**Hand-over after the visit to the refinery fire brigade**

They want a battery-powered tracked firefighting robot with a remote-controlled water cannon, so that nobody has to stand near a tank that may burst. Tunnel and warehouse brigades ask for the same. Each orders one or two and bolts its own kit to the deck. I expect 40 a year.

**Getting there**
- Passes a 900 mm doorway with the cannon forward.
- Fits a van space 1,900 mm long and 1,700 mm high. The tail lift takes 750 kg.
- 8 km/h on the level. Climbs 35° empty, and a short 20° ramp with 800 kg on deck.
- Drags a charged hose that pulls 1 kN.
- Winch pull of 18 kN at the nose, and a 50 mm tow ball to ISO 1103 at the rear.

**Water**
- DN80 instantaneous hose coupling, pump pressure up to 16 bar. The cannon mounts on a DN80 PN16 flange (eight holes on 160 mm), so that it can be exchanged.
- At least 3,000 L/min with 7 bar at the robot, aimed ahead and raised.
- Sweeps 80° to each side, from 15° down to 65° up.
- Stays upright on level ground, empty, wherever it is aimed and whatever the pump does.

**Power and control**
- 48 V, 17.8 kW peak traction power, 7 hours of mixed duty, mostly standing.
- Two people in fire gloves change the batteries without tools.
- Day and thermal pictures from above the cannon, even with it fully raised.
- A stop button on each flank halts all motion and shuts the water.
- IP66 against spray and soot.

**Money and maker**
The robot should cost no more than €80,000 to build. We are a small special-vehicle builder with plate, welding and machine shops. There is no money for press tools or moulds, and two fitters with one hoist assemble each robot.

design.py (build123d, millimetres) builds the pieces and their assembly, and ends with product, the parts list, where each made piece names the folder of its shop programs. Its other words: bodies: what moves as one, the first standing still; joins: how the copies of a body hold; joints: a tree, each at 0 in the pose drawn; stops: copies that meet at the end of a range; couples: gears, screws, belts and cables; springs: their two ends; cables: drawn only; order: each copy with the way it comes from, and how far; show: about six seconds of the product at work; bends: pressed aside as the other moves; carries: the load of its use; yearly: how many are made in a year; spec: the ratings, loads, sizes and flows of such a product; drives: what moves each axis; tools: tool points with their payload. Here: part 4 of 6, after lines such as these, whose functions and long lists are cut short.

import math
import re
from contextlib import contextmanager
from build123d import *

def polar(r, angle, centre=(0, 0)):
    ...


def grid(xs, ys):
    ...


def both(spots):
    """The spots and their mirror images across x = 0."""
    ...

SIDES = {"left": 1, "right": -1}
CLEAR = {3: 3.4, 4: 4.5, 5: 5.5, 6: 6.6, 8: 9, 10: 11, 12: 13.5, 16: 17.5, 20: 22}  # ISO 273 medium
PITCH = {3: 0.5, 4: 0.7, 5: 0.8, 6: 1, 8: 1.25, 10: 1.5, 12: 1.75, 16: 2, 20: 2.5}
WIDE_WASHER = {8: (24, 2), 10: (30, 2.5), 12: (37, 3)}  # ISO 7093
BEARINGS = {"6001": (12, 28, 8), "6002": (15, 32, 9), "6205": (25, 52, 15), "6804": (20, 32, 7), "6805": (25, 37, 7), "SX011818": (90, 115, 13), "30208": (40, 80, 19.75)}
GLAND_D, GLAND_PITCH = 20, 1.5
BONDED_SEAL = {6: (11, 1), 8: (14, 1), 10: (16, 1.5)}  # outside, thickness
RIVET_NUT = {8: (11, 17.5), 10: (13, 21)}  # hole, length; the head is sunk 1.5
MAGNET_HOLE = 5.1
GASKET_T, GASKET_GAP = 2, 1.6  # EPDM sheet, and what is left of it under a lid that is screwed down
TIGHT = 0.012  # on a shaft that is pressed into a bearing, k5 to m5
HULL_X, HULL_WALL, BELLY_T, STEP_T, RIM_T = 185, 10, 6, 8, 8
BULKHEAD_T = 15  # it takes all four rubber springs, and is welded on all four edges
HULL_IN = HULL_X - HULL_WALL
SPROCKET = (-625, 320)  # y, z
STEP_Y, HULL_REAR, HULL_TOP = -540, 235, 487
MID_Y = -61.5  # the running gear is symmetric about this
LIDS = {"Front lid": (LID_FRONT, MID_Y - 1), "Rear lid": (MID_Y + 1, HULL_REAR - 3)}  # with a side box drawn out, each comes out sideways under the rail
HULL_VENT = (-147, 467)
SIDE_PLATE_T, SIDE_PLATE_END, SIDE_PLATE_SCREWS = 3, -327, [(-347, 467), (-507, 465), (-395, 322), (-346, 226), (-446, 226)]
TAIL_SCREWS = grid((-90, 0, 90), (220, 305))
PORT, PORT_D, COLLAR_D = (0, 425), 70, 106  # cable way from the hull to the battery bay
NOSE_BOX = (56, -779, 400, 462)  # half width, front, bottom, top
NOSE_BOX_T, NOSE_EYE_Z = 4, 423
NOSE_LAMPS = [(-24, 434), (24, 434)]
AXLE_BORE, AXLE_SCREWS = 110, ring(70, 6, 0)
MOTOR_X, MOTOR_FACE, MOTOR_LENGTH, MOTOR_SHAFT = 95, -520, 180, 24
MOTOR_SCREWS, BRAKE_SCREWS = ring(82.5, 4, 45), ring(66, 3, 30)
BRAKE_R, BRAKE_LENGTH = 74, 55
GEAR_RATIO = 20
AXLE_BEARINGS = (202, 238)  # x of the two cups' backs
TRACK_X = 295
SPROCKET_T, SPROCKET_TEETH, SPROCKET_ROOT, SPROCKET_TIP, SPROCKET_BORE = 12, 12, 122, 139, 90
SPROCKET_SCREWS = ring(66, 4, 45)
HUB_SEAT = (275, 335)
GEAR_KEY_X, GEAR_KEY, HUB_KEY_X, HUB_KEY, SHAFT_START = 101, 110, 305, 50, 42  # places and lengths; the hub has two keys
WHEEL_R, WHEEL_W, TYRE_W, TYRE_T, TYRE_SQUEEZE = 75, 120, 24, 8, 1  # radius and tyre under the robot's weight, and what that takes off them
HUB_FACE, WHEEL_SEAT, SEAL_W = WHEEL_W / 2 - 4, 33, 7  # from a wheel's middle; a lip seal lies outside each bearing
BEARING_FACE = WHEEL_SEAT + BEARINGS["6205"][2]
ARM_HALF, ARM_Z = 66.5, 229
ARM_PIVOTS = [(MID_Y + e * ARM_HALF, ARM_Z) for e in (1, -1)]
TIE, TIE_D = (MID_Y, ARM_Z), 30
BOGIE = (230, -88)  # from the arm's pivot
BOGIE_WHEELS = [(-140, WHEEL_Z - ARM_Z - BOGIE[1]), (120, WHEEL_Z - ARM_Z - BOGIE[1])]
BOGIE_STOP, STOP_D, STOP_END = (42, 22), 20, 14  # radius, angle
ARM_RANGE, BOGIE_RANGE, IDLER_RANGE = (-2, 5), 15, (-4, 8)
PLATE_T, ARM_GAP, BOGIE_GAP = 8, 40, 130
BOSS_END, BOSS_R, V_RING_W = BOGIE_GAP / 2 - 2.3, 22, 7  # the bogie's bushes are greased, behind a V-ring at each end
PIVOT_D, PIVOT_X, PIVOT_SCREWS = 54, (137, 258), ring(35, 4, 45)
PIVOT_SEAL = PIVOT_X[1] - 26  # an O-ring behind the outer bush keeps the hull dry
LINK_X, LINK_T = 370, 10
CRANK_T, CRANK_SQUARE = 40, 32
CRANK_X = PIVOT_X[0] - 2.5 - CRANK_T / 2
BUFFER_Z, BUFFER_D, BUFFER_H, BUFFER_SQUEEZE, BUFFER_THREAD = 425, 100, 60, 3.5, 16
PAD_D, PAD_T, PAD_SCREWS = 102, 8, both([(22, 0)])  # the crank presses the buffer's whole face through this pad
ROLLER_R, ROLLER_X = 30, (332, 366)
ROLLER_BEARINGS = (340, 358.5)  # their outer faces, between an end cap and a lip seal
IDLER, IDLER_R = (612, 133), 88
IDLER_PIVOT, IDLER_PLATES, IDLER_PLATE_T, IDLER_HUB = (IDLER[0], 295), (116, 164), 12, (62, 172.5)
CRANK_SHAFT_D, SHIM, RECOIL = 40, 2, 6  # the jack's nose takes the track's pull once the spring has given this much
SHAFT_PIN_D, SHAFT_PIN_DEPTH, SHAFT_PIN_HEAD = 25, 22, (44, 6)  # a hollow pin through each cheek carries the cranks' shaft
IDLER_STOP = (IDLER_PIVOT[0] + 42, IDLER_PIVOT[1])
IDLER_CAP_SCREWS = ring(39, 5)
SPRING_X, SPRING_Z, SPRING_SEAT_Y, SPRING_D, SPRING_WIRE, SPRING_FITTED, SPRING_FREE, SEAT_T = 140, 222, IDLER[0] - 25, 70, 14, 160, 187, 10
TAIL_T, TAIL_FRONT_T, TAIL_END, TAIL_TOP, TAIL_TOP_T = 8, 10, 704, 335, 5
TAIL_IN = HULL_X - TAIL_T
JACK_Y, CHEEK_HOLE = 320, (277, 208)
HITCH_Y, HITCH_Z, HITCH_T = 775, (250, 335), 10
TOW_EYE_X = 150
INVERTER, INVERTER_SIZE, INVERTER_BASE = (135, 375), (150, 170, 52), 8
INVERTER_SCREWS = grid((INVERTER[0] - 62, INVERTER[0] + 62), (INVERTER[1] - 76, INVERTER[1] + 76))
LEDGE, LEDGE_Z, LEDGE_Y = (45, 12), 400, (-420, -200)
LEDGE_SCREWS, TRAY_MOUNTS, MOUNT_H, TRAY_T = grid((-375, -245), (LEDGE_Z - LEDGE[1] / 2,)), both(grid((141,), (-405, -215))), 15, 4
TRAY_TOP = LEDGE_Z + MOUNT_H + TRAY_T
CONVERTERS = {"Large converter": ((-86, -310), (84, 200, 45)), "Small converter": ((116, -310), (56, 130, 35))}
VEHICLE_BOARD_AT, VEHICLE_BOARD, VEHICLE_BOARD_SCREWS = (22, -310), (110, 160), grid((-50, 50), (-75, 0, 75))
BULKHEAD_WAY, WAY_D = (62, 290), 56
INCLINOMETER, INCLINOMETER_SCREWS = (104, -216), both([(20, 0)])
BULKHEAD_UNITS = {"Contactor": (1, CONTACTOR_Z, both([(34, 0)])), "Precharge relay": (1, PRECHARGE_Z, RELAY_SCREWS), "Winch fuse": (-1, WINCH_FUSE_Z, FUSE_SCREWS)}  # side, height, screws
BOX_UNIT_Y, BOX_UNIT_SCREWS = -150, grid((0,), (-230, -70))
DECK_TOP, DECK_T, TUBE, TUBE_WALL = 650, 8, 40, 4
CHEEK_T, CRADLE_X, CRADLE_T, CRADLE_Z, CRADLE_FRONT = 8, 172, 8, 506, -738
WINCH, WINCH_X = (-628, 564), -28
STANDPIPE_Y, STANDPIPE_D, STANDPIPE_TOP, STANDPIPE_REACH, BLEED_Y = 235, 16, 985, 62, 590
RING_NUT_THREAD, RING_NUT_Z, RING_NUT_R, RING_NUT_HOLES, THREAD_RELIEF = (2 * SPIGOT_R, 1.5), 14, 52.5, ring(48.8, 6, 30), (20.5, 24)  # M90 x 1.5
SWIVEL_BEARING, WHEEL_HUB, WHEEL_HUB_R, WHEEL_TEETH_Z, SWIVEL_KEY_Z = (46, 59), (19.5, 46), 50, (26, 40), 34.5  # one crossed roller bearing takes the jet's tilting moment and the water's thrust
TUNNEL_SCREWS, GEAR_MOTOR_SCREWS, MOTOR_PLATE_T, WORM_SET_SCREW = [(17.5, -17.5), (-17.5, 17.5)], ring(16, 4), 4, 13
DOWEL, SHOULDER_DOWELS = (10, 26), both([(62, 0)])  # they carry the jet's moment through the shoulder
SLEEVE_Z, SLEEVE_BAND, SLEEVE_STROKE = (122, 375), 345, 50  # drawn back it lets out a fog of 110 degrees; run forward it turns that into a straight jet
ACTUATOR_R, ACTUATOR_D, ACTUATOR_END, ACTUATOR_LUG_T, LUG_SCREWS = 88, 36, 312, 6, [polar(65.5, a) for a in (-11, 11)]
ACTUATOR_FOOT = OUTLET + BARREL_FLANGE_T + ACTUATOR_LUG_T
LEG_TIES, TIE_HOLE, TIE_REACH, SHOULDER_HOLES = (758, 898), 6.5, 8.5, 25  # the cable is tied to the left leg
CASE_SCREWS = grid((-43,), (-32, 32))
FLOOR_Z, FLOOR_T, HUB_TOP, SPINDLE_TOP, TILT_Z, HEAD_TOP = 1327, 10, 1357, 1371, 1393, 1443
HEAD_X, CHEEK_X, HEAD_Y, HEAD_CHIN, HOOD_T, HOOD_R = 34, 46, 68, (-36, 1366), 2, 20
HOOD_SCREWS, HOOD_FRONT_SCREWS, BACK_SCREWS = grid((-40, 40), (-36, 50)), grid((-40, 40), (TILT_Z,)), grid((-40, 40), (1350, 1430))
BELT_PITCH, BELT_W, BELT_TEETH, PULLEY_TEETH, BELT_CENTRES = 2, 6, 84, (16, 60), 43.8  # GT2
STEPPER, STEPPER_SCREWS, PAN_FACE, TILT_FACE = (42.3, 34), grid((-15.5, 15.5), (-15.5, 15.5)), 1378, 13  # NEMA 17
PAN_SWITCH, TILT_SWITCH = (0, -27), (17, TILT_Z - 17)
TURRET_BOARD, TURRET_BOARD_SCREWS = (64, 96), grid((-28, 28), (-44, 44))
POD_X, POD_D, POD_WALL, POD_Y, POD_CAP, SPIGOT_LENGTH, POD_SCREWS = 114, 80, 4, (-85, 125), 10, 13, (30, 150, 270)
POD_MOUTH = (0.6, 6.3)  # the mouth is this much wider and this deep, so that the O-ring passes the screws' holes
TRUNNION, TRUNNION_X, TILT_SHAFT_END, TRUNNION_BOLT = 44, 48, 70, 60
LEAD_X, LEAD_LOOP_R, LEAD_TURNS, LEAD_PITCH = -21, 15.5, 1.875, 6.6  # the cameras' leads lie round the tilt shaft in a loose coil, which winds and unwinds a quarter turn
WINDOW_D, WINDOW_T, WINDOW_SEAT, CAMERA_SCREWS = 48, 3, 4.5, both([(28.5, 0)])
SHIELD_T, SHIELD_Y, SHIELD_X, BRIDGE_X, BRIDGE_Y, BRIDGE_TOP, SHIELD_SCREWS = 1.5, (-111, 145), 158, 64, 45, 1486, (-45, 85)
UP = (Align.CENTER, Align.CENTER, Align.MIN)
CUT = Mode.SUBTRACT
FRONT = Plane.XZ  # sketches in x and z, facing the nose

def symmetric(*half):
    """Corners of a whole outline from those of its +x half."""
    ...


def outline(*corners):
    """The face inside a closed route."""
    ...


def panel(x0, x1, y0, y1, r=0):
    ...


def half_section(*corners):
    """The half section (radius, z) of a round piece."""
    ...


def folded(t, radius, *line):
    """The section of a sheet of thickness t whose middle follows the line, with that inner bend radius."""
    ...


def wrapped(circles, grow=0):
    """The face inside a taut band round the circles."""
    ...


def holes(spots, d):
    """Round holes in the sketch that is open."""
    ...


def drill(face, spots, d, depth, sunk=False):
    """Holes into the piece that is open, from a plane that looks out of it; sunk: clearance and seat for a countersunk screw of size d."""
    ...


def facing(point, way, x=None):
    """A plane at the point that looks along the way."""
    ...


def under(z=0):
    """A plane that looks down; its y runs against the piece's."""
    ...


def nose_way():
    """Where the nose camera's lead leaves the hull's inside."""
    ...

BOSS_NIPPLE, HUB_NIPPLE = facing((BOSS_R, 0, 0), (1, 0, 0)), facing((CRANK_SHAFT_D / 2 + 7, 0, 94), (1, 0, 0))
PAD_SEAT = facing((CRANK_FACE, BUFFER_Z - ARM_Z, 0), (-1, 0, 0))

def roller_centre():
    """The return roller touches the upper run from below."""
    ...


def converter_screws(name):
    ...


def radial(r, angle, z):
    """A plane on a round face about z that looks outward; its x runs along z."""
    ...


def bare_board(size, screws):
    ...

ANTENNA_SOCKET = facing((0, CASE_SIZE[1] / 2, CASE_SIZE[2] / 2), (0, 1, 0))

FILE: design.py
def make_turret_gasket():
    with BuildPart() as gasket:
        with BuildSketch(FRONT.offset(-HEAD_Y)):
            add(panel(-CHEEK_X, CHEEK_X, FLOOR_Z, HEAD_TOP + HOOD_T, 2))
            add(panel(-HEAD_X, HEAD_X, FLOOR_Z + FLOOR_T, HEAD_TOP - 6, 3), mode=CUT)
            holes(BACK_SCREWS, CLEAR[3])
        extrude(amount=-GASKET_T)
    return gasket.part


def make_turret_board():
    return bare_board(TURRET_BOARD, TURRET_BOARD_SCREWS)


def make_stepper():
    wide, long = STEPPER
    with BuildPart() as case:
        with BuildSketch():
            add(panel(-wide / 2, wide / 2, -wide / 2, wide / 2, -4))
        extrude(amount=-long)
        Cylinder(11, 2, align=UP)
        revolve(half_section((0, 2), (2.6, 2), (2.6, -7.8), (12.2, -7.8), (12.2, -26.2), (0, -26.2)), Axis.Z, mode=CUT)
        drill(Plane.XY, STEPPER_SCREWS, 3, 4.5)
    return case.part


def make_stepper_rotor():
    with BuildPart() as rotor:
        revolve(half_section((0, 18), (2.5, 18, -0.3), (2.5, -8), (12, -8), (12, -26), (0, -26)), Axis.Z)
    return rotor.part


def pitch_radius(teeth):
    return teeth * BELT_PITCH / (2 * math.pi)


def pulley(teeth, bore, hub):
    """A flanged GT2 pulley; its hub lies on z = 0 to 5 and its teeth on 6 to 13."""
    r = pitch_radius(teeth) - 0.26
    with BuildPart(mode=Mode.PRIVATE) as wheel:
        revolve(half_section((bore / 2, 0), (hub / 2, 0), (hub / 2, 5), (r + 1.6, 5), (r + 1.6, 6), (r - 0.76, 6), (r - 0.76, 13), (r + 1.6, 13), (r + 1.6, 14), (bore / 2, 14)), Axis.Z)
        with BuildSketch(Plane.XY.offset(6)):
            add(outline(*[polar(u, 360 * (k + f) / teeth) for k in range(teeth) for u, f in ((r - 0.75, 0.3), (r, 0.39), (r, 0.61), (r - 0.75, 0.7))]))
            Circle(bore / 2, mode=CUT)
        extrude(amount=7)
        drill(facing((hub / 2, 0, 2.5), (1, 0, 0)), [(0, 0)], 3, hub / 2)
    return wheel.part


def make_motor_pulley():
    return pulley(PULLEY_TEETH[0], 5, 13)


def make_pan_pulley():
    return pulley(PULLEY_TEETH[1], 25, 33)


def make_tilt_pulley():
    return pulley(PULLEY_TEETH[1], 20, 28)


def make_belt():
    """Round the large pulley at the origin and the small one on +x."""
    wheels = [(0, 0, pitch_radius(PULLEY_TEETH[1])), (BELT_CENTRES, 0, pitch_radius(PULLEY_TEETH[0]))]
    with BuildPart() as belt:
        with BuildSketch():
            add(wrapped(wheels, 0.4))
            add(wrapped(wheels, -0.25), mode=CUT)
        extrude(amount=BELT_W / 2, both=True)
    return belt.part


def make_slip_ring():
    with BuildPart() as stator:
        revolve(half_section((0, -30), (7.95, -30, -0.5), (7.95, 0), (10, 0), (10, 2), (3.1, 2), (3.1, -3.8), (5.1, -3.8), (5.1, -26.2), (0, -26.2)), Axis.Z)
    return stator.part


def make_slip_ring_rotor():
    with BuildPart() as rotor:
        revolve(half_section((0, -26), (5, -26), (5, -4), (3, -4), (3, 7), (0, 7)), Axis.Z)
    return rotor.part


def make_tilt_shaft():
    """Its z is the turret's x."""
    end, r = TILT_SHAFT_END, 10 + TIGHT / 2
    with BuildPart() as shaft:
        revolve(half_section((6, -end), (9.98, -end, -0.5), (9.98, -TRUNNION_X), (r, -CHEEK_X), (r, -HEAD_X), (11.5, -HEAD_X), (11.5, 6 - HEAD_X), (r, 6 - HEAD_X), (r, CHEEK_X), (9.98, TRUNNION_X),
                             (9.98, end, -0.5), (6, end)), Axis.Z)
        drill(facing((-r, 0, 0), (-1, 0, 0), (0, 0, 1)), both([(TRUNNION_BOLT, 0)]), 4, 8)
        drill(facing((0, r, LEAD_X), (0, 1, 0)), [(0, 0)], 10, 10)  # cable way
    return shaft.part


def make_cable_bush():
    with BuildPart() as bush:
        revolve(half_section((4.2, -4.5), (4.95, -4.5), (4.95, 0), (6, 0), (6, 1, 0.4), (4.2, 1, 0.4)), Axis.Z)
    return bush.part


def make_trunnion():
    half = TRUNNION / 2
    with BuildPart() as block:
        with BuildSketch(FRONT):
            add(panel(TRUNNION_X, POD_X - 20, -half, half))
            holes([(POD_X, 0)], POD_D)
        extrude(amount=half, both=True)
        face = facing((TRUNNION_X, 0, 0), (-1, 0, 0))
        drill(face, [(0, 0)], 20, TILT_SHAFT_END - TRUNNION_X + 0.5)
        drill(face, [(0, 0)], 12, 30)
        drill(FRONT.offset(half), [(TRUNNION_BOLT, 0)], CLEAR[4], 14)
        drill(face, [(TILT_SWITCH[0], TILT_SWITCH[1] - TILT_Z)], MAGNET_HOLE, 4)
    return block.part


def pod_screw(z, angle, r=POD_D / 2):
    return radial(r, angle, z)


def pod_tube(s):
    """Its z points to the rear and its y up; s is the side on which the pod sits."""
    (y0, y1), (wider, deep), r = POD_Y, POD_MOUTH, POD_D / 2 - POD_WALL
    with BuildPart(mode=Mode.PRIVATE) as pod:
        revolve(half_section((r, y0 + deep + 1.6), (r + wider, y0 + deep), (r + wider, y0, -0.3), (POD_D / 2, y0), (POD_D / 2, y1), (r + wider, y1, -0.3), (r + wider, y1 - deep), (r, y1 - deep - 1.6)), Axis.Z)
        for z, angle in grid((POD_Y[0] + 4, POD_Y[1] - 4), POD_SCREWS):
            drill(pod_screw(z, angle), [(0, 0)], CLEAR[3], POD_WALL + 1)
        drill(pod_screw(0, 90), grid(SHIELD_SCREWS, (0,)), 4, POD_WALL + 1)
        drill(pod_screw(0, 90 - 90 * s), [(0, 0)], 12, POD_WALL + 2)
    return pod.part


def make_left_pod():
    return pod_tube(1)


def make_right_pod():
    return pod_tube(-1)


def pod_plug(*inside):
    """A pod's end: it looks along z, and its spigot with the O-ring's groove lies under z = 0."""
    r = POD_D / 2 - POD_WALL - 0.05
    mouth = r + POD_MOUTH[0]
    with BuildPart(mode=Mode.PRIVATE) as plug:
        revolve(half_section(*inside, (r, -SPIGOT_LENGTH, -0.5), (r, -10.7), (r - 1.5, -10.7), (r - 1.5, -8), (r, -8), (r, -6), (mouth, -6), (mouth, 0), (POD_D / 2, 0), (POD_D / 2, POD_CAP, 2)), Axis.Z)
        for angle in POD_SCREWS:
            drill(pod_screw(-4, angle, mouth), [(0, 0)], 3, 8)
    return plug.part


def make_bezel():
    back, r = -SPIGOT_LENGTH, WINDOW_D / 2
    with BuildPart() as bezel:
        add(pod_plug((27, POD_CAP), (r - 3, back + WINDOW_SEAT + 8), (r - 3, back + WINDOW_SEAT), (r + 0.1, back + WINDOW_SEAT), (r + 0.1, back)))
        drill(under(back), CAMERA_SCREWS, 3, 8)
    return bezel.part


def make_pod_cap():
    with BuildPart() as cap:
        add(pod_plug((0, POD_CAP), (0, POD_CAP - 4), (26, POD_CAP - 4), (26, -SPIGOT_LENGTH)))
    return cap.part


def make_day_window():
    with BuildPart() as window:
        Cylinder(WINDOW_D / 2, WINDOW_T, align=UP)
    return window.part


def make_thermal_window():
    return make_day_window()


def camera_block(long):
    with BuildPart(mode=Mode.PRIVATE) as camera:
        with BuildSketch():
            Circle(33)
            holes(CAMERA_SCREWS, CLEAR[3])
        extrude(amount=-3)
        with BuildSketch():
            RectangleRounded(46, 48, 6)
        extrude(amount=-long)
        drill(Plane.XY, [(0, 0)], 38, 2)
    return camera.part


def make_day_camera():
    return camera_block(88)


def make_thermal_camera():
    return camera_block(56)


def make_sunshield():
    t, top, (y0, y1) = SHIELD_T, POD_D / 2 + SHIELD_T / 2, SHIELD_Y
    with BuildPart() as shield:
        with BuildSketch(FRONT.offset(-y0)):
            add(folded(t, 3, *symmetric((SHIELD_X, -4), (SHIELD_X, top), (BRIDGE_X, top), (BRIDGE_X, BRIDGE_TOP - TILT_Z - t / 2))))
        extrude(amount=y0 - y1)
        with BuildSketch():
            add(panel(-BRIDGE_X - 7, BRIDGE_X + 7, y0, -BRIDGE_Y))
            add(panel(-BRIDGE_X - 7, BRIDGE_X + 7, BRIDGE_Y, y1))
        extrude(amount=BRIDGE_TOP - TILT_Z, mode=CUT)
        drill(Plane.XY.offset(POD_D / 2 + t), both(grid((POD_X,), SHIELD_SCREWS)), CLEAR[4], t)
    return shield.part


# Places, bodies, joins and the order of assembly are written down together, stage by stage.
PLACES, BODIES, JOINS, JOINTS, STOPS, COUPLES, BENDS, SPRINGS, DRIVES, CABLES = {}, {"chassis": []}, [], [], [], [], [], [], [], []
ORDER = []
BENCHES = [ORDER]
X, Y, Z = Vector(1, 0, 0), Vector(0, 1, 0), Vector(0, 0, 1)
HERE = Location()
STANDARDS = {"Cap screw": "ISO4762", "Button screw": "ISO7380", "Countersunk screw": "ISO10642", "Set screw": "ISO4026", "Stud": "ROD", "Hex bolt": "ISO4017", "Nut": "ISO4032", "Wide washer": "large washer ISO7093"}


def at(point, way, x=None):
    return facing(point, way, x).location


def point(place, *local):
    return [round(v, 3) for v in (place * Pos(*local)).position]


def along(place, way=Z):
    return (place * Pos(way)).position - place.position


def rounded(way):
    return [round(v, 5) for v in way]


def copy(piece, place, body="chassis"):
    PLACES.setdefault(piece, []).append(place)
    BODIES.setdefault(body, []).append(name := f"{piece}-{len(PLACES[piece])}")
    return name


def step(names, way, travel=150, **more):
    """One step of the order; way is a direction, or a list of moves from the place outward."""
    move = {"path": [rounded(v) for v in way]} if isinstance(way, list) else {"from": rounded(way), "travel": travel}
    BENCHES[-1].append({"put": list(names), **move, **more})


def put(piece, place=HERE, way=None, body="chassis", travel=150, **more):
    """Places a copy and fits it; without a way it comes along its own z."""
    name = copy(piece, place, body)
    step([name], along(place) if way is None else way, travel, **more)
    return name


def put_all(piece, place, spots, body="chassis", travel=None, path=None):
    """Copies at spots in the xy plane of a place, fitted in one step along its z: screws, nuts, spacers."""
    names = [copy(piece, place * Pos(*spot), body) for spot in spots]
    step(names, path or along(place), travel or int(re.findall(r"\d+", piece)[-1]) + 5)
    return names


def screw(piece, place, body="chassis"):
    return put_all(piece, place, [(0, 0)], body)[0]


def sealed_screws(piece, place, spots, body="chassis", travel=None, path=None):
    """Screws that pass through a watertight wall, each on a bonded seal."""
    d = int(re.search(r"M(\d+)", piece)[1])
    put_all(f"Bonded seal M{d}", place, spots, body, travel, path)
    return put_all(piece, place * Pos(0, 0, BONDED_SEAL[d][1]), spots, body, travel, path)


def home_mark(face, holder, body):
    """The magnet that a home switch looks for."""
    join("glue", put("Magnet", face * Pos(0, 0, -3.1), body=body, travel=8), holder)


def put_unit(place, way, *parts, travel=150):
    """The parts (piece, body) of one bought unit, fitted together."""
    names = [copy(piece, place, body) for piece, body in parts]
    step(names, along(place) if way is None else way, travel)
    return names


def bearing(kind, place, inner, outer, way=None, travel=80):
    return put_unit(place, way, (f"Bearing {kind} inner ring", inner), (f"Bearing {kind} outer ring", outer), travel=travel)


def end_screw(place, body, d=10, length=20, path=None):
    """A wide washer and a screw on a shaft's end."""
    put(f"Wide washer M{d}", place, path, body, 10)
    put_all(f"Cap screw M{d}x{length}", place * Pos(0, 0, WIDE_WASHER[d][1]), [(0, 0)], body, path=path)


@contextmanager
def group(name, way, travel=400, **more):
    """What is built aside and then fitted as one."""
    BENCHES.append([])
    yield
    steps = BENCHES.pop()
    BENCHES[-1].append({"group": name, "steps": steps})
    step(["@" + name], way, travel, **more)


def join(kind, first, *others):
    JOINS.extend([first, other, kind] for other in others)
    return first


def joint(name, on, where, axis, kind="hinge", **more):
    JOINTS.append({"name": name, "type": kind, "on": on, "moves": name, "at": rounded(where), "axis": rounded(axis), **more})


def copies(piece, shape):
    return [place * shape for place in PLACES[piece]]


def thread(d, start, end, male=False, pitch=None):
    return {"male": male, "d": d, "pitch": pitch or PITCH[d], "from": list(start), "to": list(end)}


def tapped(d, spots, z0, z1):
    return [thread(d, (*spot, z0), (*spot, z1)) for spot in spots]


def unit(name, finish, grams, material="steel", threads=(), **more):
    return {"bought": name, "material": material, "finish": finish, "grams": grams, **({"threads": list(threads)} if threads else {}), **more}


def standard(piece):
    """The entry of a standard part, from its name."""
    kind, size = piece.rsplit(" ", 1)
    if kind in STANDARDS:
        return {"bought": f"{STANDARDS[kind]} {size}", "finish": "stainless steel"}
    if match := re.fullmatch(r"Bearing (\w+) \w+ ring", piece):
        sold = {"SX011818": "crossed roller bearing SX011818, 90 x 115 x 13", "30208": "taper roller bearing 30208, 40 x 80 x 19.75",
                "6205": "ball bearing 6205-2RS, 25 x 52 x 15, sealed both sides", "6001": "ball bearing 6001-2RS, 12 x 28 x 8, sealed both sides"}.get(match[1], f"BEARING {match[1]}")
        return {"bought": sold, "material": "bearing steel 100Cr6", "finish": "ground steel"}
    sold, material, finish = {"Bush": ("flanged composite bush, bore x length", "bronze", "bronze"), "Key": ("parallel key DIN6885 A", "steel C45", "steel"), "O ring": ("ORING", "rubber NBR", "black rubber"),
                              "Shaft seal": ("rotary shaft seal, double lip,", "rubber NBR", "black rubber"), "Circlip": ("shaft circlip DIN 471, shaft x groove x thickness", "spring steel", "blackened steel"),
                              "Spacer": ("spacer sleeve, bore x diameter x length", "stainless steel 304", "stainless steel")}[kind]
    return {"bought": f"{sold} {size}", "material": material, "finish": finish, **({"flexible": True} if kind == "Circlip" else {})}


def cable(d, finish, *through):
    """through: points, on the chassis unless (body, point), and with a third item where the cable's direction is fixed."""
    stations = [s if isinstance(s[0], str) else ("chassis", s) for s in through]
    spots = [Vector(*s[1]) for s in stations]
    ways = [Vector(*s[2]) if len(s) > 2 else (spots[min(k + 1, len(spots) - 1)] - spots[k]).normalized() + (spots[k] - spots[max(k - 1, 0)]).normalized() if 0 < k < len(spots) - 1
            else spots[min(k + 1, len(spots) - 1)] - spots[max(k - 1, 0)] for k, s in enumerate(stations)]
    CABLES.append({"d": d, "finish": finish, "through": [[s[0], rounded(p), rounded(w.normalized())] for s, p, w in zip(stations, spots, ways)]})


STEEL, STRONG, SHAFT, STAINLESS = "mild steel S235", "structural steel S355", "alloy steel 42CrMo4", "stainless steel 304"
SHEET_ALU = "aluminium 5052-H32"
ALU, CAST_ALU, EPDM = "aluminium 6061-T6", "aluminium A356", "rubber EPDM"
RED, BLACK, WHITE, ZINC, RUBBER = "#d81e24 paint", "#1c1c1e paint", "white paint", "zinc steel", "black rubber"
ORANGE, RED_WIRE = "#e2582c rubber", "#b01818 rubber"
MADE, BOUGHT = {}, {}


def made(material, finish, *names):
    MADE.update({name: {"folder": name.lower().replace(" ", "_"), "material": material, "finish": finish} for name in names})


BOUGHT.update({f"Bonded seal M{d}": unit(f"bonded seal M{d}, {d + 0.7} x {outside} x {t}, nitrile", ZINC, d / 16) for d, (outside, t) in BONDED_SEAL.items()})
BOUGHT.update({f"Rivet nut M{d}": unit(f"blind rivet nut M{d}, countersunk head, sheet 3.5-6, steel", ZINC, d, threads=[thread(d, (0, 0, d - length), (0, 0, -length))]) for d, (_, length) in RIVET_NUT.items()})
BOUGHT.update({"Dowel": {"bought": f"ISO2338 {DOWEL[0]}x{DOWEL[1]}", "finish": "stainless steel"}, "Magnet": {"bought": "MAGNET 5x3", "finish": "nickel"}})
BOUGHT["Cable gland"] = unit("low gland, nickel-plated, thread M20 x 1.5, with an insert for one to four cables, IP68", "nickel", 28, "brass", [thread(GLAND_D, (0, 0, 0), (0, 0, -6), True, GLAND_PITCH)])
made(SHEET_ALU, RED, "Hull side", "Side plate", "Belly", "Hull step", "Bulkhead", "Hull rear wall", "Hull rim", "Nose box", "Nose box cheek")
made(SHEET_ALU, BLACK, *LIDS)
made(EPDM, RUBBER, "Hull gasket")
made(STRONG, BLACK, "Axle housing", "Sprocket hub")
made(SHAFT, "steel", "Sprocket shaft")
made(STAINLESS, "stainless steel", "Hub cap")
made("wear steel 450 HB", BLACK, "Sprocket")
GEARBOX = "right-angle planetary gearbox 20:1, 750 N m peak, hollow shaft 35"
MOTOR = "brushless traction motor 48 V, 14 N m at 120 A up to 3000 rpm, 4.4 kW rated, 8.9 kW peak, 3800 rpm at most, with encoder"
BRAKE = "spring-applied holding brake, size 12, 32 N m, 24 V 40 W, bore 20"
BOUGHT.update({
    "Gearbox case": unit(GEARBOX, "grey paint", 12700, "cast iron", tapped(10, AXLE_SCREWS, HULL_IN, HULL_IN - 20)
                         + [thread(10, (MOTOR_FACE - SPROCKET[0], u, MOTOR_X + v), (MOTOR_FACE - SPROCKET[0] - 20, u, MOTOR_X + v)) for u, v in MOTOR_SCREWS]),
    "Gearbox output": unit(GEARBOX, "steel", 1700), "Gearbox input": unit(GEARBOX, "steel", 600),
    "Motor case": unit(MOTOR, "black anodised", 15500, "aluminium", tapped(6, BRAKE_SCREWS, -MOTOR_LENGTH, 14 - MOTOR_LENGTH)), "Motor shaft": unit(MOTOR, "steel", 900),
    "Brake body": unit(BRAKE, ZINC, 3800), "Brake disc": unit(BRAKE, "steel", 415),
    "Lock nut": unit("bearing nut KMK 8 with locking insert, M40 x 1.5", "blackened steel", 85, threads=[thread(40, (0, 0, 0), (0, 0, 9), pitch=1.5)]),
    "Driving camera": unit("bullet network camera, 2 W over its Ethernet lead, M20 x 1.5 barrel, IP68", "black anodised", 45, "aluminium", [thread(GLAND_D, (0, 0, 0), (0, 0, -26), True, GLAND_PITCH)]),
    "Pilot lamp": unit("LED pilot lamp 24 V 0.5 W, M8 barrel, IP67", "chrome", 6, "brass", [thread(8, (0, 0, 0), (0, 0, -12), True)]),
})
MADE["Sprocket shaft"]["threads"] = [thread(40, (0, 0, 166), (0, 0, 183), True, 1.5)]
made(ALU, "black anodised", "Road wheel", "Idler", "Idler cap", "Return roller")
made("rubber NR", RUBBER, "Tyre")
made("steel C45", ZINC, "Wheel axle", "Bogie pin", "Roller pin", "Spring crank", "Tie bar", "Jack seat")
made(SHAFT, ZINC, "Bogie stop", "Crank shaft", "Shaft pin")
made(STRONG, ZINC, "Buffer pad")
made(SHAFT, BLACK, "Arm shaft", "Idler axle")
made(STRONG, BLACK, "Bogie plate", "Arm plate", "Arm boss", "Pivot housing", "Link plate", "Idler crank", "Crank hub", "Spring seat", "Jack plate")
made(STEEL, BLACK, "Tail cheek", "Tail front", "Tail top", "Tail end", "Hitch plate", "Tow eye")
made("spring steel", BLACK, "Tension spring")
BOUGHT.update({
    "Track": unit("rubber track 200 x 72 x 46, flame-retardant, with steel links and cords", "#303032 rubber", 42000, "rubber", flexible=True),
    "Shim pack": unit(f"pack of shim washers {SHAFT_PIN_D + 1} x 52, {SHIM} thick in steps of 0.1", "stainless steel", 25, STAINLESS),
    "Rubber spring": unit("rubber buffer 100 x 60, tapped M16, 720 N/mm, 5.6 kN steady load", RUBBER, 740, "rubber NR", [thread(BUFFER_THREAD, (0, 0, 0), (0, 0, BUFFER_THREAD))]),
    "V ring": unit("V-ring seal VA-45", RUBBER, 3, "rubber NBR"), "End cap": unit("rubber-cased sealing end cap 28 x 4", RUBBER, 3, "rubber NBR"),
    "Tow ball": unit("tow ball pin 50, ISO 1103, M20", ZINC, 1050, threads=[thread(20, (0, 0, HITCH_Z[0] - HITCH_Z[1] - HITCH_T + 1), (0, 0, HITCH_Z[0] - HITCH_Z[1] - HITCH_T - 24), True)]),
})
made(ALU, "aluminium", "Ledge")
made(SHEET_ALU, "aluminium", "Tray")
made("FR4", "green plastic", "Vehicle board")
BOUGHT.update({
    "Inverter": unit("traction inverter 48 V, 120 A rated, 250 A peak, with CAN and encoder input", "black plastic", 1700, "aluminium"),
    "Contactor": unit("sealed main contactor 80 V 600 A, coil 24 V 6 W", "black plastic", 460, "PA6"),
    "Precharge relay": unit("precharge relay 80 V with its resistor of 47 ohm and a 3 A fuse, coil 24 V 2 W", "black plastic", 110, "PA6"),
    "Main fuse": unit("fuse 80 V 600 A in a covered holder", "black plastic", 190, "PA6"),
    "Branch fuses": unit("covered holder with three fuses 80 V: 50 A, 20 A and 10 A", "black plastic", 190, "PA6"),
    "Charge relay": unit("charge relay 80 V 50 A, coil 12 V 2 W", "black plastic", 90, "PA6"),
    "Winch fuse": unit("self-resetting circuit breaker 80 V 63 A in a covered holder", "black plastic", 180, "PA6"),
    "Inclinometer": unit("two-axis inclinometer 12 V 0.5 W, CAN", "black anodised", 35, "aluminium"),
    "Way grommet": unit(f"grommet for a hole of {WAY_D} in a wall of {BULKHEAD_T}", RUBBER, 14, EPDM), "Port liner": unit(f"long grommet for a hole of {PORT_D}", RUBBER, 28, EPDM),
    "Deck connector": unit("round connector, thread M20 x 1.5, with its plug, in nine codings, one for each place, 10 A and data pins, IP68", "nickel", 85, "brass", [thread(GLAND_D, (0, 0, 0), (0, 0, -6), True, GLAND_PITCH)]),
    "Network connector": unit("shielded round connector for four Ethernet links of two pairs, thread M20 x 1.5, with its plug, in two codings, one for each side, IP68", "nickel", 85, "brass", [thread(GLAND_D, (0, 0, 0), (0, 0, -6), True, GLAND_PITCH)]),
    "Rubber mount": unit("rubber mount 20 x 15, M6 stud and M6 hole", RUBBER, 14, "rubber NR", [thread(6, (0, 0, 0), (0, 0, -10), True), thread(6, (0, 0, MOUNT_H), (0, 0, MOUNT_H - 8))]),
    "Large converter": unit("DC converter 48 V to 24 V, 480 W, fused", "aluminium", 1200, "aluminium"), "Small converter": unit("DC converter 48 V to 12 V, 150 W, fused", "aluminium", 420, "aluminium"),
})
made(SHEET_ALU, BLACK, "Bay trough", "Bay roof", "Dock plate", "Dock frame", "Dock panel", "Door frame", "Side box floor", "Left flank panel", "Right flank panel", "Side box inner", "Side box rim", "Side box lid", "Button guard", "Camera visor")
made(ALU, BLACK, "Bay foot", "Port collar", "Knob boss")
made(SHEET_ALU, RED, "Door")
made(ALU, RED, "Deck")
made(EPDM, RUBBER, "Port gasket", "Side box gasket")
made("foam", RUBBER, "Door gasket")
made("acetal (POM)", "white plastic", "Battery slide")
made(STEEL, BLACK, "Left rail", "Right rail", "Left rear rail", "Right rear rail", "Cross member", "Rear cross member", "Post", "Post foot", "Lifting lug",
     "Bumper tube", "Bumper stub", "Bumper cheek", "Bumper upright", "Lamp bar")
made(STRONG, BLACK, "Winch cradle")
WORK_LAMP, FLANK_LAMP, WINCH_UNIT = "LED work lamp 24 V 20 W, four LEDs, IP68", "LED work lamp 24 V 10 W, two LEDs, IP68", "electric winch, motor 48 V 1.2 kW, 18 kN, planetary gearbox with brake and reversing contactor"
LAMP_STUD = [thread(10, (0, 0, 0), (0, 0, -20), True)]
BOX_UNIT_THREADS = tapped(6, [(x, y - BOX_UNIT_Y) for x, y in BOX_UNIT_SCREWS], 0, 12)
BOUGHT.update({
    "Star knob": unit("three-lobe star knob 56, M8 x 16 stud", "black plastic", 38, "PA6-GF30", [thread(8, (0, 0, 0), (0, 0, -16), True)]),
    "Battery": unit("lithium-ion battery 48 V 70 Ah, with protection, thermistor, 300 A fuse, key input and CAN", "dark grey paint", 35000, "aluminium case and cells"),
    "Dock plug": unit("floating blind-mate battery connector 80 V 300 A with CAN and key pins", "grey plastic", 220, "PBT-GF30", tapped(5, both([(45, 0)]), 0, -10)),
    "Charge socket": unit("charge socket 80 V 40 A with two pilot pins, two service pins and cap, M32 x 1.5, IP67", "black plastic", 90, "PA6", [thread(32, (0, 0, 0), (0, 0, -30), True, 1.5)]),
    "Stop button": unit("emergency stop button 22 mm, 40 mm head, twist release, 2 NC, IP67", "red plastic", 60, "PA6", [thread(22, (0, 0, 0), (0, 0, -14), True, 1.5)]),
    "Key switch": unit("key switch 22 mm, 60 V 10 A, 1 NO, IP67", "black plastic", 70, "PA6", [thread(22, (0, 0, 0), (0, 0, -14), True, 1.5)]),
    "Panel nut": unit("panel nut M22 x 1.5", "grey plastic", 4, "PA6", [thread(22, (0, 0, 0), (0, 0, 6), pitch=1.5)]),
    "Vent plug": unit("membrane vent plug M12 x 1.5, IP68", "stainless steel", 14, STAINLESS, [thread(12, (0, 0, 0), (0, 0, -9), True, 1.5)]),
    "Cable tie": unit(f"push-mount cable tie for a hole of {TIE_HOLE}", "red plastic", 1, "PA6"),
    "Grommet": unit("grommet for a hole of 20", RUBBER, 2, "rubber EPDM"), "Terminal strip": unit("terminal strip, 12 ways of 2.5 mm2", "grey plastic", 45, "PA6"),
    "Deck nut": unit("flanged press-in nut M12, knurled shank 16 x 8", "stainless steel", 26, STAINLESS, [thread(12, (0, 0, 0.2 - DECK_T), (0, 0, 8))]),
    "Blanking plug": unit("blanking plug M10 with seal", "black plastic", 2, "PA6", [thread(10, (0, 0, 0), (0, 0, -8), True)]),
    "Computer": unit("fanless vehicle computer 12 V 30 W", "black anodised", 1400, "aluminium", BOX_UNIT_THREADS),
    "Ethernet switch": unit("fanless Ethernet switch 12 V 10 W, eight ports, two with power for cameras", "black anodised", 700, "aluminium", BOX_UNIT_THREADS),
    "Work lamp": unit(WORK_LAMP, BLACK, 480, "aluminium", LAMP_STUD), "Work lamp lens": unit(WORK_LAMP, "#e4e6ea plastic", 25, "PC"),
    "Side lamp": unit(FLANK_LAMP, BLACK, 360, "aluminium", [thread(10, (0, 62, 18), (0, 80, 18), True)]), "Side lamp lens": unit(FLANK_LAMP, "#e4e6ea plastic", 16, "PC"),
    "Marker lamp": unit("LED marker lamp 24 V 2 W, red, IP68", "#e01030 plastic", 60, "PC", LAMP_STUD),
    "Winch": unit(WINCH_UNIT, BLACK, 7500, "steel and aluminium", [thread(8, (x, CRADLE_Z - WINCH[1], z), (x, CRADLE_Z - WINCH[1] + 16, z)) for x, z in grid((-38, 38), (-62, 62))]),
    "Winch drum": unit(WINCH_UNIT, ZINC, 900), "Winch rope": unit("compacted steel wire rope 6, 13 m, breaking at 37 kN", ZINC, 2200),
    "Fairlead": unit("roller fairlead, holes 124 apart", "chrome", 950), "Winch hook": unit("winch hook for 18 kN, breaking at 54, with rope stop", ZINC, 260),
})
made(STEEL, BLACK, "Pedestal", "Pedestal base", "Pedestal gusset", "Pedestal handle")
made(STAINLESS, "stainless steel", "Stub end", "Backing flange", "Feed pipe", "Pipe saddle", "Saddle foot", "Standpipe", "Spider", "Baffle stem", "Spigot", "Actuator lug")
made(STRONG, RED, "Swivel cover")
made(ALU, RED, "Monitor base", "Swivel housing", "Motor plate", "Worm cap", "Control box")
made(SHEET_ALU, RED, "Control lid", "Actuator foot")
made(CAST_ALU, RED, "Riser", "Loop", "Outlet elbow")
made(ALU, "black anodised", "Barrel", "Seal carrier")
made(ALU, "aluminium", "Baffle")
made(ALU, "#5b524b anodised", "Sleeve")
MADE["Sleeve"]["inside"] = "black anodised"
made("phosphor bronze", "bronze", "Worm wheel")
made(SHAFT, "steel", "Worm", "Ring nut")
made("foam", RUBBER, "Control gasket")
made("FR4", "green plastic", "Monitor board")
MADE["Standpipe"]["threads"] = [thread(STANDPIPE_D, (STANDPIPE_REACH - 18, 0, STANDPIPE_TOP), (STANDPIPE_REACH, 0, STANDPIPE_TOP), True, 1.5)]
MADE["Spigot"]["threads"] = [thread(RING_NUT_THREAD[0], (0, 0, RING_NUT_Z), (0, 0, THREAD_RELIEF[0]), True, RING_NUT_THREAD[1])]
MADE["Ring nut"]["threads"] = [thread(RING_NUT_THREAD[0], (0, 0, RING_NUT_Z), (0, 0, WHEEL_HUB[0]), pitch=RING_NUT_THREAD[1])]
VALVE = "lug butterfly shut-off valve DN80 PN16, EPDM liner, with actuator 24 V 30 W, 50 N m, position feedback over CAN, and a capacitor that shuts it when its supply is cut"
REGULATOR = "axial pressure-reducing valve DN80 PN16, weld ends, self-acting, anti-cavitation cage, 3 bar, or 7 bar while its pilot solenoid 24 V 8 W is held on over CAN"
GEAR_MOTOR = "planetary gear motor 42 mm, 24 V 2.5 A, 110 rpm, 2.7 N m, with encoder, IP67"
ACTUATOR = "in-line linear actuator 24 V 1 A, 400 N, stroke 50, 8 mm/s, IP67"
BOUGHT.update({
    "Weld elbow": unit("butt-weld elbow DN80, 90 degrees, short radius, 88.9 x 3.2", "#5a5256 steel", 800, STAINLESS),
    "Pressure regulator": unit(REGULATOR, "stainless steel", 4800, STAINLESS),
    "Hose coupling": unit("instantaneous hose coupling DN80, female, weld end", "stainless steel", 2400, STAINLESS),
    "Sprinkler": unit("cooling sprinkler with solenoid valve 24 V 6 W, closed without current, M16 x 1.5", "nickel", 260, "brass", [thread(STANDPIPE_D, (-18, 0, 0), (0, 0, 0), pitch=1.5)]),
    "Bleed valve": unit("air bleed and relief valve 16 bar with discharge tube, weld end", "stainless steel", 430, STAINLESS),
    "Pipe band": unit("rubber strap 20 x 3 with its fastener, for DN80 pipe", RUBBER, 20, EPDM, flexible=True),
    "Pressure transmitter": unit("pressure transmitter 25 bar, 24 V 20 mA, output 0 to 10 V, M12 x 1.5 with seal, IP67", "stainless steel", 90, "stainless steel 316", [thread(12, (0, 0, 0), (0, 0, -12), True, 1.5)]),
    "Drain plug": unit("drain and relief plug M8 with knob and eye, opens at 0.5 bar", "black plastic", 14, "PA6", [thread(8, (0, 0, 0), (0, 0, -10), True)]),
    "Drain tag": unit("brass valve tag 24 x 44, on a wire ring", "brass", 8, "brass"),
    "Water valve": unit(VALVE, "#1456a8 paint", 3800, "ductile iron"), "Valve actuator": unit(VALVE, BLACK, 1500, "aluminium"), "Valve disc": unit(VALVE, "stainless steel", 380, "stainless steel 316"),
    "Gear motor": unit(GEAR_MOTOR, RED, 720, "steel", tapped(4, GEAR_MOTOR_SCREWS, 0, -8)), "Gear motor shaft": unit(GEAR_MOTOR, "steel", 20),
    "Home switch": unit("Hall proximity switch M8, 24 V 10 mA, IP67", "nickel", 10, "brass", [thread(8, (0, 0, 8), (0, 0, -22), True)]),
    "Grease nipple": unit("grease nipple DIN 71412 A, M6", "stainless steel", 2.5, STAINLESS, [thread(6, (0, 0, 0), (0, 0, -5), True)]),
    "Port cap": unit("gauge port cap M20 x 1.5 with bonded seal", RED, 100, "aluminium", [thread(20, (0, 0, 0), (0, 0, -14), True, 1.5)]),
    "Actuator": unit(ACTUATOR, "dark grey paint", 480, "aluminium", tapped(8, [(0, 0)], ACTUATOR_FOOT, ACTUATOR_FOOT + 16)),
    "Actuator rod": unit(ACTUATOR, "stainless steel", 85, STAINLESS, tapped(8, [(0, 0)], SLEEVE_BAND - ACTUATOR_LUG_T, SLEEVE_BAND - ACTUATOR_LUG_T - 16)),
})
made(STEEL, BLACK, "Gantry leg", "Gantry shoulder", "Gantry head", "Gantry beam", "Gantry foot", "Gantry gusset", "Case plate", "Perch", "Perch web", "Beam strip", "Shoulder strip")
made(ALU, WHITE, "Turret pedestal", "Turret floor", "Left cheek", "Right cheek", "Trunnion", "Left pod", "Right pod", "Bezel", "Pod cap")
made(SHEET_ALU, WHITE, "Hood", "Turret back", "Sunshield")
made(ALU, "aluminium", "Tie plate")
made(EPDM, RUBBER, "Turret gasket")
made(STAINLESS, "stainless steel", "Tilt shaft")
made("FR4", "green plastic", "Turret board")
STEPPER_UNIT, SLIP_RING = "stepper motor NEMA 17 x 34, 0.28 N m, 1.2 A", "capsule slip ring 16 mm, 12 ways of 2 A, for Ethernet"
pulley_screw = lambda bore, hub: [thread(3, (bore / 2, 0, 2.5), (hub / 2, 0, 2.5))]
BOUGHT.update({
    "Radio": unit("mesh radio 12 V 25 W in a finned case, IP67", "#c8c8d0 paint", 2600, "aluminium", tapped(6, CASE_SCREWS, 0, 14) + [thread(16, ANTENNA_SOCKET.origin, ANTENNA_SOCKET.offset(-10).origin, pitch=1)]),
    "Antenna": unit("stub antenna 2.4 GHz with a coaxial plug, thread M16 x 1, IP67", "black plastic", 60, "PC", [thread(16, (0, 0, 0), (0, 0, -8), True, 1)]),
    "Video encoder": unit("video encoder 12 V 15 W in a finned case, IP67", "#c8c8d0 paint", 2400, "aluminium", tapped(6, CASE_SCREWS, 0, 14)),
    "Stepper": unit(STEPPER_UNIT, "black anodised", 170, threads=tapped(3, STEPPER_SCREWS, 0, -4.5)), "Stepper rotor": unit(STEPPER_UNIT, "steel", 55),
    "Motor pulley": unit("short GT2 pulley, 16 teeth, bore 5, one set screw", "aluminium", 3, "aluminium", pulley_screw(5, 13)),
    "Pan pulley": unit("short GT2 pulley, 60 teeth, bore 25, one set screw", "aluminium", 22, "aluminium", pulley_screw(25, 33)),
    "Tilt pulley": unit("short GT2 pulley, 60 teeth, bore 20, one set screw", "aluminium", 26, "aluminium", pulley_screw(20, 28)),
    "Belt": unit(f"timing belt round-tooth 2 mm, 6 wide, endless, {BELT_PITCH * BELT_TEETH} long, {BELT_TEETH} teeth", RUBBER, 1, "rubber", flexible=True),
    "Cable bush": unit("nylon cable bush for a hole of 10", "black plastic", 0.2, "PA6"),
    "Slip ring": unit(SLIP_RING, "black plastic", 8, "PA6"), "Slip ring rotor": unit(SLIP_RING, "brass", 6, "brass"),
    "Day window": unit("coated glass window 48 x 3", "#20242c plastic", 14, "glass"), "Thermal window": unit("coated chalcogenide glass window 48 x 3, for 8 to 14 um", "#8a4a78 plastic", 24, "glass"),
    "Day camera": unit("day and night camera block, 1920 x 1080, 30x zoom, 12 V 5 W", BLACK, 260, "aluminium"), "Thermal camera": unit("thermal camera core 640 x 512, 12 V 2 W", BLACK, 170, "aluminium"),
})


def on_side(s, spot, x=0, clock=0):
    """A place on an axis across the robot through spot (y, z), looking outward."""
    return at((s * x, *spot), X * s, Y) * Rot(0, 0, s * clock)


def flank_screws(piece, s, x, spots, outward=1, body="chassis"):
    return put_all(piece, at((s * x, 0, 0), X * s * outward, Y), [(y, z * s * outward) for y, z in spots], body)


def front_screws(piece, y, spots, way=-1, **more):
    return put_all(piece, at((0, y, 0), Y * way), [(x, -way * z) for x, z in spots], **more)

def build_hull():  # MIG welded
    belly = put("Belly", way=Z)
    sides = [join("weld", put("Hull side", Pos(s * (HULL_X - HULL_WALL / 2), 0, 0), X * s), belly) for s in SIDES.values()]
    ends = [join("weld", put(piece, way=Z, travel=320), belly, *sides) for piece in ("Bulkhead", "Hull rear wall", "Hull step")]
    join("weld", put("Hull rim", way=Z), *sides, *ends)
    box = join("weld", put("Nose box", way=Z), belly)
    for s in SIDES.values():
        join("weld", put("Nose box cheek", Pos(s * (NOSE_BOX[0] - NOSE_BOX_T / 2), 0, 0), Z), box, belly)
    join("snap", put("Grommet", nose_way().location, [nose_way().z_dir * -40, Y * 200, Z * 200]), belly)
    for x, z in both([BULKHEAD_WAY]):
        join("snap", put("Way grommet", at((x, MID_Y - BULKHEAD_T / 2, z), Y), [Y * -40, Z * 300]), ends[0])
    put("Vent plug", at((HULL_VENT[0], STEP_Y, HULL_VENT[1]), -Y), travel=20)
    put("Driving camera", at((0, NOSE_BOX[1], NOSE_EYE_Z), -Y), travel=40)
    put_all("Pilot lamp", at((0, NOSE_BOX[1], 0), -Y), NOSE_LAMPS, travel=20)


def build_drive(side, s):
    sprocket, rotor = f"{side} sprocket", f"{side} motor"
    axis = on_side(s, SPROCKET)
    case, output, hub = put_unit(axis, [X * (-22 * s), Y * 300, Z * 320], ("Gearbox case", "chassis"), ("Gearbox output", sprocket), ("Gearbox input", rotor))
    motor = at((s * MOTOR_X, MOTOR_FACE, SPROCKET[1]), -Y)
    tail = motor * under(-MOTOR_LENGTH).location
    with group(f"{side} motor with brake", [Y * 152, X * (-16 * s), Z * 300]):
        stator, _ = put_unit(motor, None, ("Motor case", "chassis"), ("Motor shaft", rotor))
        put_unit(tail, None, ("Brake body", "chassis"), ("Brake disc", rotor))
        put_all("Cap screw M6x65", tail * Pos(0, 0, BRAKE_LENGTH), [(x, -y) for x, y in BRAKE_SCREWS])
    flange = motor * under(-12).location
    put_all("Cap screw M10x25", flange, MOTOR_SCREWS, path=[Y * 270, X * (-20 * s), Z * 300])  # a long bit passes straight along motor and brake
    with group(f"{side} axle", X * s, 220):  # a tube through the housing backs the outer cone while the shaft is pressed in; the seal goes in after all pressing
        housing = put("Axle housing", axis)
        outer = bearing("30208", axis * Pos(0, 0, AXLE_BEARINGS[1]), sprocket, "chassis")
        shaft = put("Sprocket shaft", axis, body=sprocket, travel=240)
        inner = bearing("30208", axis * under(AXLE_BEARINGS[0]).location, sprocket, "chassis", travel=180)
        put("Lock nut", axis * under(AXLE_BEARINGS[0] - BEARINGS["30208"][2]).location, body=sprocket, travel=160)
        seal = put("Shaft seal 55x80x8", axis * Pos(0, 0, 261), travel=90)
        join("press", housing, outer[1], inner[1], seal)
        join("press", shaft, outer[0], inner[0])
        put("O ring 105x3", axis * Pos(0, 0, 179.5), X * -s)
        put(f"Key 10x8x{GEAR_KEY}", axis * at((12.5, 0, GEAR_KEY_X), X, Z), body=sprocket, travel=30)
        for k in (1, -1):
            put(f"Key 14x9x{HUB_KEY}", axis * at((17 * k, 0, HUB_KEY_X), X * k, Z), body=sprocket, travel=30)
    sealed_screws("Cap screw M10x40", axis * Pos(0, 0, 197), AXLE_SCREWS)  # the flange is bedded in sealant round its screws
    put("Side plate", Pos(s * (HULL_X + SIDE_PLATE_T / 2), 0, 0), X * s, travel=200)
    flank_screws("Button screw M8x12", s, HULL_X + SIDE_PLATE_T, SIDE_PLATE_SCREWS)
    with group(f"{side} sprocket on its hub", X * s):
        put("Sprocket hub", axis, body=sprocket)
        put("Sprocket", axis * Pos(0, 0, TRACK_X), X * -s, sprocket)
        put_all("Cap screw M12x25", axis * under(TRACK_X - SPROCKET_T / 2).location, SPROCKET_SCREWS, sprocket)
    put("Hub cap", axis * Pos(0, 0, HUB_SEAT[1]), body=sprocket)
    screw("Cap screw M12x35", axis * Pos(0, 0, HUB_SEAT[1] + 9), sprocket)
    joint(sprocket, "chassis", (s * TRACK_X, *SPROCKET), X)
    joint(rotor, "chassis", motor.position, Y)
    COUPLES.append({"follows": rotor, "drive": sprocket, "ratio": s * GEAR_RATIO, "between": [hub, output], "unit": True})
    # At 120 and 250 A; the rated torque holds to 900 degrees a second, and the top speed is for level ground. The brake holds 640, less than the gearbox bears.
    # Unladen, a slope of 45 degrees or a turn on the spot asks about 330 N m of each side for seconds; fully laden it climbs 30 degrees and turns in arcs. The motor's heat leaves through gearbox and hull wall.
    DRIVES.append({"joint": sprocket, "by": [stator, stator.replace("case", "shaft")], "rated": 260, "peak": 540, "speed": 1140, "brake": True})


RUNNERS = {side: [] for side in SIDES}  # the wheels that each track turns, each with a rim


def hub_seal(end, wheel, body):
    """The room behind its lips is packed with grease."""
    join("press", wheel, put("Shaft seal 32x52x7", end * Pos(0, 0, HUB_FACE - SEAL_W), body=body, travel=40))


def build_road_wheel(name, bogie, place):
    wheel, tyres = put("Road wheel", place, body=name), []
    axle = put("Wheel axle", place, body=bogie)
    for end in (place, place * under().location):
        tyres.append(join("glue", put("Tyre", end * Pos(0, 0, (WHEEL_W - TYRE_W) / 2), body=name, travel=60), wheel))
        inner, outer = bearing("6205", end * Pos(0, 0, WHEEL_SEAT), bogie, name)
        join("press", wheel, outer)
        join("press", axle, inner)
        put("Spacer 25.05x32x17", end * Pos(0, 0, BEARING_FACE), body=bogie, travel=40)  # the seal runs on it
        hub_seal(end, wheel, name)
    joint(name, bogie, place.position, X)
    return tyres


def build_arm(side, s, end, e):
    """One arm with its bogie; e is 1 for the rear one and -1 for the front one."""
    arm, bogie = f"{side} {end} arm", f"{side} {end} bogie"
    pivot = (MID_Y + e * ARM_HALF, ARM_Z)
    centre = (pivot[0] + e * BOGIE[0], pivot[1] + BOGIE[1])
    axis, turned = on_side(s, pivot), Rot(0, 0, 90 - 90 * e)
    on_bogie = lambda spot, x=TRACK_X: on_side(s, (centre[0] + e * spot[0], centre[1] + spot[1]), x)
    with group(f"{arm} housing", X * s):
        housing = put("Pivot housing", axis)
        put("O ring 39x2.5", axis * Pos(0, 0, PIVOT_SEAL), travel=40)
        join("press", housing, put("Bush 40x26", axis * Pos(0, 0, PIVOT_X[1])), put("Bush 40x26", axis * under(PIVOT_X[0]).location))
        put("O ring 49x3", axis * Pos(0, 0, 179.5), X * -s)
    put_all("Cap screw M8x16", axis * Pos(0, 0, HULL_X + 8), PIVOT_SCREWS)
    with group(arm, X * s, 320):
        shaft = put("Arm shaft", axis, body=arm)
        plates = [put("Arm plate", Pos(s * TRACK_X + k * (ARM_GAP + PLATE_T) / 2, *pivot) * turned, X * k, arm, 200) for k in (s, -s)]
        upright = on_side(s, centre, TRACK_X, 90)
        boss = put("Arm boss", upright, body=arm)
        for plate in plates:
            join("weld", plate, shaft, boss)
        for face in (on_bogie((0, 0)), on_bogie((0, 0)) * under().location):
            join("press", boss, put("Bush 30x26", face * Pos(0, 0, BOSS_END), body=arm), put("V ring", face * Pos(0, 0, BOGIE_GAP / 2), body=arm, travel=20))
        put("Grease nipple", upright * BOSS_NIPPLE.location, body=arm, travel=80)
        put("Bogie pin", on_bogie((0, 0)), body=bogie)
        bar = put("Bogie stop", on_bogie(polar(*BOGIE_STOP)), body=bogie)
        joint(arm, "chassis", (s * TRACK_X, *pivot), X * e, range=list(ARM_RANGE))
        joint(bogie, arm, (s * TRACK_X, *centre), X * e, range=[-BOGIE_RANGE, BOGIE_RANGE], holds_by="load")  # the ground rocks it
        for spot, which in zip(BOGIE_WHEELS, ("inner", "outer")):
            wheel = f"{side} {end} {which} wheel"
            with group(wheel, -Z, 200):
                RUNNERS[side].append((wheel, build_road_wheel(wheel, bogie, on_bogie(spot))[0]))
        for k in (1, -1):
            put("Bogie plate", Pos(s * TRACK_X + k * (BOGIE_GAP + PLATE_T) / 2, *centre) * turned, X * k, bogie, 30)
            for spot in [(0, 0), *BOGIE_WHEELS]:
                end_screw(at(on_bogie(spot).position + X * k * (BOGIE_GAP / 2 + PLATE_T), X * k), bogie)
    with group(f"{arm} crank", [X * (-s * (CRANK_T + 2)), Y * (6 * e), Z * 320]):  # with the arm hanging down, clear of its buffer
        square = at((s * CRANK_X, *pivot), X * e, Y * e)
        put("Spring crank", square, body=arm)
        pad = put("Buffer pad", square * PAD_SEAT.location, body=arm)
        put_all("Countersunk screw M6x16", square * PAD_SEAT.offset(PAD_T).location, PAD_SCREWS, arm)
    end_screw(axis * under(CRANK_X - CRANK_T / 2).location, arm, path=[X * (-90 * s), Z * 320])
    STOPS.extend({"joint": bogie, "at": a, "between": [bar, plates[0]]} for a in (-BOGIE_RANGE, BOGIE_RANGE))
    return arm, plates[0], pad


def build_suspension(side, s):
    screw("Stud M16x45", at((s * CRANK_X, MID_Y + 45 / 2, BUFFER_Z), Y))
    springs = [put("Rubber spring", at((s * CRANK_X, MID_Y + e * BULKHEAD_T / 2, BUFFER_Z), Y * e), travel=30) for e in (1, -1)]
    arms = [build_arm(side, s, end, e) for end, e in (("rear", 1), ("front", -1))]
    screw("Stud M10x30", on_side(s, TIE, HULL_IN + 30))
    tie = put("Tie bar", on_side(s, TIE), travel=220)
    roller, axis = f"{side} return roller", on_side(s, roller_centre())
    with group(f"{side} link", X * s, 80):
        link = put("Link plate", Pos(s * (LINK_X + LINK_T / 2), *TIE), X * s)
        join("press", link, *(put("Bush 25x11.5", on_side(s, pivot, LINK_X + LINK_T)) for pivot in ARM_PIVOTS))
        pin = put("Roller pin", axis, X * -s)
        end_screw(axis * Pos(0, 0, LINK_X + LINK_T), "chassis", 8, 16)
        with group(roller, X * -s):
            shell = put("Return roller", axis, body=roller)
            for face in (axis * Pos(0, 0, ROLLER_BEARINGS[1] - 8), axis * under(ROLLER_BEARINGS[0] + 8).location):
                inner, outer = bearing("6001", face, "chassis", roller)
                join("press", shell, outer)
                join("press", pin, inner)
            join("press", shell, put("Shaft seal 16x28x7", axis * Pos(0, 0, ROLLER_X[1] - SEAL_W), body=roller, travel=20))
        put("Circlip 12x11.5x1", axis * Pos(0, 0, ROLLER_BEARINGS[0] - 1), X * -s, travel=20)
        join("press", shell, put("End cap", axis * under(ROLLER_X[0]).location, body=roller, travel=20))
    screw("Button screw M10x30", on_side(s, TIE, LINK_X + LINK_T))
    joint(roller, "chassis", (s * TRACK_X, *roller_centre()), X)
    for (arm, plate, pad), spring, pivot in zip(arms, springs, ARM_PIVOTS):
        end_screw(on_side(s, pivot, LINK_X + LINK_T + 1.8), arm)
        STOPS.extend({"joint": arm, "at": a, "between": [plate, tie]} for a in ARM_RANGE)
        BENDS.append([spring, pad])


def build_tail():
    with group("tail", Y):  # MAG welded
        front = put("Tail front", way=-Y)
        cheeks = [join("weld", put("Tail cheek", Pos(s * (HULL_X - TAIL_T / 2), 0, 0), X * s), front) for s in SIDES.values()]
        jack = join("weld", put("Jack plate", way=Z, travel=200), *cheeks)
        end = join("weld", put("Tail end", way=Y), *cheeks)
        join("weld", put("Tail top", way=Z), front, jack, end, *cheeks)
        join("weld", end, *(put("Hitch plate", Pos(0, 0, z), Y) for z in HITCH_Z), *(put("Tow eye", Pos(s * TOW_EYE_X, TAIL_END + TAIL_T, 300), Y) for s in SIDES.values()))
    sealed_screws("Cap screw M10x25", at((0, HULL_REAR - HULL_WALL, 0), -Y), TAIL_SCREWS, path=[Y * -50, Z * 300])
    put("Tow ball", Pos(0, HITCH_Y, HITCH_Z[1] + HITCH_T))
    put("Nut M20", at((0, HITCH_Y, HITCH_Z[0]), -Z), travel=40)
    plates, jacks = {}, {}
    for side, s in SIDES.items():
        jack = at((s * SPRING_X, SPRING_SEAT_Y - 2 * SEAT_T - SPRING_FITTED, SPRING_Z), Y)
        with group(f"{side} jack", [Y * 50, -Z * 120]):
            nose = put("Jack seat", jack)
            put("Stud M16x130", jack * Pos(0, 0, 20), -Y, travel=30)
            put("Nut M16", jack * under().location, travel=120)
            put("Nut M16", at((s * SPRING_X, JACK_Y + TAIL_FRONT_T, SPRING_Z), Y), -Y, travel=65)
            jacks[side] = jack, nose, put("Tension spring", jack * Pos(0, 0, SEAT_T))
        put("Nut M16", at((s * SPRING_X, JACK_Y, SPRING_Z), -Y), travel=40)
    with group("idler cranks", -Z, 300):
        put("Crank shaft", on_side(1, IDLER_PIVOT))
        for side, s in SIDES.items():
            crank, axis = f"{side} idler crank", on_side(s, IDLER_PIVOT, clock=-60)  # the hub's nipple points down and back
            with group(crank, X * s):
                hub = put("Crank hub", axis, body=crank)
                pair = [put("Idler crank", Pos(s * x, *IDLER_PIVOT), X * k, crank) for x, k in zip(IDLER_PLATES, (-s, s))]
                axle = put("Idler axle", on_side(s, IDLER), body=crank)
                seat = put("Spring seat", at((s * SPRING_X, SPRING_SEAT_Y, SPRING_Z), -Y), body=crank)
                for plate in pair:
                    join("weld", plate, hub, axle, seat)
                join("press", hub, put("Bush 40x26", axis * Pos(0, 0, IDLER_HUB[1]), body=crank), put("Bush 40x26", axis * under(IDLER_HUB[0]).location, body=crank))
                put("Grease nipple", axis * HUB_NIPPLE.location, body=crank, travel=40)
            plates[side] = pair[1], axle, seat
    for side, s in SIDES.items():
        crank, idler, (plate, axle, anvil), (jack, nose, spring) = f"{side} idler crank", f"{side} idler", plates[side], jacks[side]
        put("Shim pack", on_side(s, IDLER_PIVOT, TAIL_IN - SHIM), [-Z * 70, X * (250 * s)])
        put("Shaft pin", on_side(s, IDLER_PIVOT, HULL_X), travel=40)
        screw("Cap screw M12x60", on_side(s, IDLER_PIVOT, HULL_X + SHAFT_PIN_HEAD[1]))
        stop = screw("Cap screw M10x25", on_side(s, IDLER_STOP, HULL_X))
        SPRINGS.append({"copy": spring, "from": ["chassis", point(jack, 0, 0, SEAT_T)], "to": [crank, point(jack, 0, 0, SEAT_T + SPRING_FITTED)]})
        place = on_side(s, IDLER, TRACK_X)
        with group(idler, X * s, 200):
            wheel = put("Idler", place, body=idler)
            put("Spacer 25.2x32x66", place * Pos(0, 0, -WHEEL_SEAT), body=crank)
            for face in (place, place * under().location):
                inner, outer = bearing("6205", face * Pos(0, 0, WHEEL_SEAT), crank, idler)
                join("press", wheel, outer)
                join("press", axle, inner)
            hub_seal(place * under().location, wheel, idler)
        end_screw(place * Pos(0, 0, BEARING_FACE), crank)
        put("Idler cap", place * Pos(0, 0, HUB_FACE), body=idler)  # bedded in sealant
        put_all("Cap screw M5x16", place * Pos(0, 0, HUB_FACE + 4), IDLER_CAP_SCREWS, idler)
        joint(crank, "chassis", (s * TRACK_X, *IDLER_PIVOT), X, range=list(IDLER_RANGE))
        joint(idler, crank, place.position, X)
        STOPS.extend({"joint": crank, "at": a, "between": pair} for a, pair in zip(IDLER_RANGE, ([anvil, nose], [plate, stop])))
        RUNNERS[side].append((idler, wheel))


def fit_track(side, s):
    track = copy("Track", Pos(s * TRACK_X, 0, 0))
    BENCHES[-1].append({"put": [track], "in_place": "wound"})
    for body, rim in RUNNERS[side]:
        COUPLES.append({"follows": body, "drive": f"{side} sprocket", "between": [rim, track.replace("Track", "Sprocket")], "belt": track})


def build_electrics():
    for piece, (e, z, screws) in BULKHEAD_UNITS.items():
        wall = at((0, MID_Y + e * BULKHEAD_T / 2, z), Y * e)
        put(piece, wall, [Y * (20 * e), Z * 320])
        put_all("Cap screw M5x16", wall * Pos(0, 0, 6), screws, path=[Y * (100 * e), Z * 320])
    for s in SIDES.values():
        base = at((s * HULL_IN, *INVERTER), X * -s, Y)
        put("Inverter", base, [X * (-30 * s), Y * -12, Z * 240])
        put_all("Cap screw M6x16", base * Pos(0, 0, INVERTER_BASE), [(y - INVERTER[0], z - INVERTER[1]) for y, z in INVERTER_SCREWS], path=[X * (-80 * s), Z * 240])
        put("Ledge", Pos(0, (1 - s) * sum(LEDGE_Y) / 2, 0) * Rot(0, 0, 90 - 90 * s), [Z * 30, X * (-30 * s), Z * 120])
        sealed_screws("Button screw M6x20", at((s * HULL_X, 0, 0), X * s, Y), [(y, z * s) for y, z in LEDGE_SCREWS])
    put_all("Rubber mount", Pos(0, 0, LEDGE_Z), TRAY_MOUNTS, travel=120)
    with group("tray", Z):
        put("Tray")
        for piece in CONVERTERS:
            put(piece, Pos(0, 0, TRAY_TOP))
            put_all("Cap screw M4x8", Pos(0, 0, TRAY_TOP + 3), converter_screws(piece))
        put("Inclinometer", Pos(*INCLINOMETER, TRAY_TOP))
        put_all("Cap screw M4x8", Pos(*INCLINOMETER, TRAY_TOP + 3), INCLINOMETER_SCREWS)
        fit_board("Vehicle board", Pos(*VEHICLE_BOARD_AT, TRAY_TOP), VEHICLE_BOARD_SCREWS)
    put_all("Button screw M6x10", Pos(0, 0, TRAY_TOP), TRAY_MOUNTS, travel=90)
